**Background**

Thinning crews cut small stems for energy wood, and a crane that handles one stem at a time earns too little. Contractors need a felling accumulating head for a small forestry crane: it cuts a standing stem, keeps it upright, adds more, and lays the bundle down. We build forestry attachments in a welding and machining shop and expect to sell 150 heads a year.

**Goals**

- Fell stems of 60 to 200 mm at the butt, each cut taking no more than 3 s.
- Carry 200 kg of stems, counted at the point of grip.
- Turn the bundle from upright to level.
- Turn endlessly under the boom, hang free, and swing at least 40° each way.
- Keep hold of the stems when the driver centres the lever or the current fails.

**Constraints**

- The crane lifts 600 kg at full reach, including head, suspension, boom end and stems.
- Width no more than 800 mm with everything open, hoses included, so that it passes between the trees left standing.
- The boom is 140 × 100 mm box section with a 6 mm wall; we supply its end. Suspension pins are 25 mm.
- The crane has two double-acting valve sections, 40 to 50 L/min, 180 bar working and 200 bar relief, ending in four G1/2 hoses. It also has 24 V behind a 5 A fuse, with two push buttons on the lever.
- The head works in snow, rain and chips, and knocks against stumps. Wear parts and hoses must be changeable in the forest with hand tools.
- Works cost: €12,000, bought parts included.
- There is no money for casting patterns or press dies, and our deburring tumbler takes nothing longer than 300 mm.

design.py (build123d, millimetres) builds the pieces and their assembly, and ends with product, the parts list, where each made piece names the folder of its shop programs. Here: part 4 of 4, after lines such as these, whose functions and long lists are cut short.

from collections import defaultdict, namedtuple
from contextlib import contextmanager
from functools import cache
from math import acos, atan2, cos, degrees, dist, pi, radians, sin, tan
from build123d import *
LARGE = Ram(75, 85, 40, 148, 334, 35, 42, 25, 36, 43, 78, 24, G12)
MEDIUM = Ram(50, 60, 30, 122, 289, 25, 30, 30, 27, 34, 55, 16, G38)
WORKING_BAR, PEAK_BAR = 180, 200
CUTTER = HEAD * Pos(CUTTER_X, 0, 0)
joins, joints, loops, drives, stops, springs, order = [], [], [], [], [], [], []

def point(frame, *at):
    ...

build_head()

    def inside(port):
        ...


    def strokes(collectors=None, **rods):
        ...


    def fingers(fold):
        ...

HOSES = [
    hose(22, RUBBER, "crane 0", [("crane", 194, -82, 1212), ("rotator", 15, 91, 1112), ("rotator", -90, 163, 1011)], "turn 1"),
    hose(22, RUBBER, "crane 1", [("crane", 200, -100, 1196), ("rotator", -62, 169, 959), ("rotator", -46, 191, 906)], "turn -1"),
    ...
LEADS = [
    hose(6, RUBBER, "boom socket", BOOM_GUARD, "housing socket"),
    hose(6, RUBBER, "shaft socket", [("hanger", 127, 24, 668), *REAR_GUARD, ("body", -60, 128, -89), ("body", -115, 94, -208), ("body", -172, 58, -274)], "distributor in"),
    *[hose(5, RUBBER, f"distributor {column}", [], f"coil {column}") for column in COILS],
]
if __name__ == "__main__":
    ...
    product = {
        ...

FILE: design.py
        "joints": sorted(joints, key=lambda j: ["crane", "link", "rotator", "hanger", "body"].index(j["on"]) if j["on"] in ("crane", "link", "rotator", "hanger", "body") else 5),
        "loops": loops,
        "stops": stops,
        "springs": springs,
        "drives": drives,
        "tools": [{"on": "Body wall-1", "at": point(CUTTER, 200, 0, 0), "payload_kg": 200}],  # the stems' weight is taken at the grapple's centre
        # Oil: the crane's two valve sections supply 40 to 50 L/min at 180 bar, relieved at 200; centring them stops every drive.
        # Section 1, black hoses: the rotator's vane motor. Section 2, guarded hoses: lines A and B, through the rotator's shaft to the manifold.
        # The cutter takes the whole flow; all else lies behind a flow valve of 14 L/min in each line, and the tilt behind two orifices as well (6 L/min).
        # Line A: the grapple closes; from 70 bar the collectors draw back, and their fingers fold to slip out from behind the new stem; from 120 bar the jaws cut.
        # Line B: the jaws open; the collectors close round all the stems; from 120 bar the grapple opens. With the release button the collectors stay drawn back.
        # With the tilt button A lays the body down and B stands it up; without it the tilt is locked. Grapple, collectors and tilt are relieved at 250 to 260 bar.
        # Electrics: one rail, 24 V 2.3 A, from the crane's 5 A fuse and stop switch through the two buttons on its lever; with no current the lay-down valves are shut and the gather valve is open.
        # Core 1, release button: the gather valve's coil, 0.75 A. Core 2, tilt button: both lay-down valves' coils, 1.5 A. Core 3: their return.
        # A 3 x 0.75 mm2 cable runs in a spiral guard from the boom's socket to the slip ring, another on to the distributor, and a two-core lead to each coil.
        "cables": HOSES + LEADS,
        "order": order,
        "show": [{"move": {"swing": 0, "sway": 0, "rotator": 35, **fingers(0), **strokes(tilt=0, knife=0, blade=0, grapple=-56, collectors=-50)}, "seconds": 0.6},
                 {"move": strokes(grapple=40), "seconds": 0.5},
                 {"move": strokes(knife=146, blade=146), "seconds": 0.7},
                 {"move": strokes(knife=0, blade=0, collectors=36), "seconds": 0.6},
                 {"move": {"rotator": 0, **strokes(grapple=-56)}, "seconds": 0.5},
                 {"move": strokes(grapple=10), "seconds": 0.4},
                 {"move": {**fingers(45), **strokes(collectors=-20)}, "seconds": 0.4},
                 {"move": {**fingers(0), **strokes(collectors=-50)}, "seconds": 0.2},
                 {"move": strokes(knife=146, blade=146), "seconds": 0.7},
                 {"move": strokes(tilt=-115), "seconds": 0.9},
                 {"move": strokes(knife=0, blade=0, grapple=-56), "seconds": 0.6},
                 {"move": strokes(tilt=0), "seconds": 0.8}],
        "carries": [{"on": ["Near tine-1", "Far tine-1", "Far tine-2"], "newtons": 2000}],
        "spec": {"grams": 293000,
                 "loads": [{"in": f"{size} barrel-1", "bar": PEAK_BAR} for size in ("Large", "Medium", "Small")],
                 "work": [{"drive": f"{name} stroke", "by": "fluid", "out": name, "travel": travel, "newtons": 1000 * torque, "rated": round(WORKING_BAR * pi * ram.bore ** 2 / 40)}
                          for name, ram, travel, torque in (("knife", LARGE, 37, 17300), ("tilt", MEDIUM, 95, 2000), ("grapple", MEDIUM, 80, 2000))],
                 "flows": [{"of": "oil", "bar": PEAK_BAR, "in": inside(supply), "out": inside(outlet), "bore": 5} for supply, outlet in
                           (("line A", "to grapple cap"), ("line A", "to blade cap"), ("line A", "to tilt rod"), ("line B", "to tilt cap"), ("line B", "to grapple rod"),
                            ("line A", "to collector rods"), ("line B", "to collector caps"), ("line B", "to knife rod"))],
                 "mates": [["Bulkhead adapter-1", "G1/2"]]},
    }
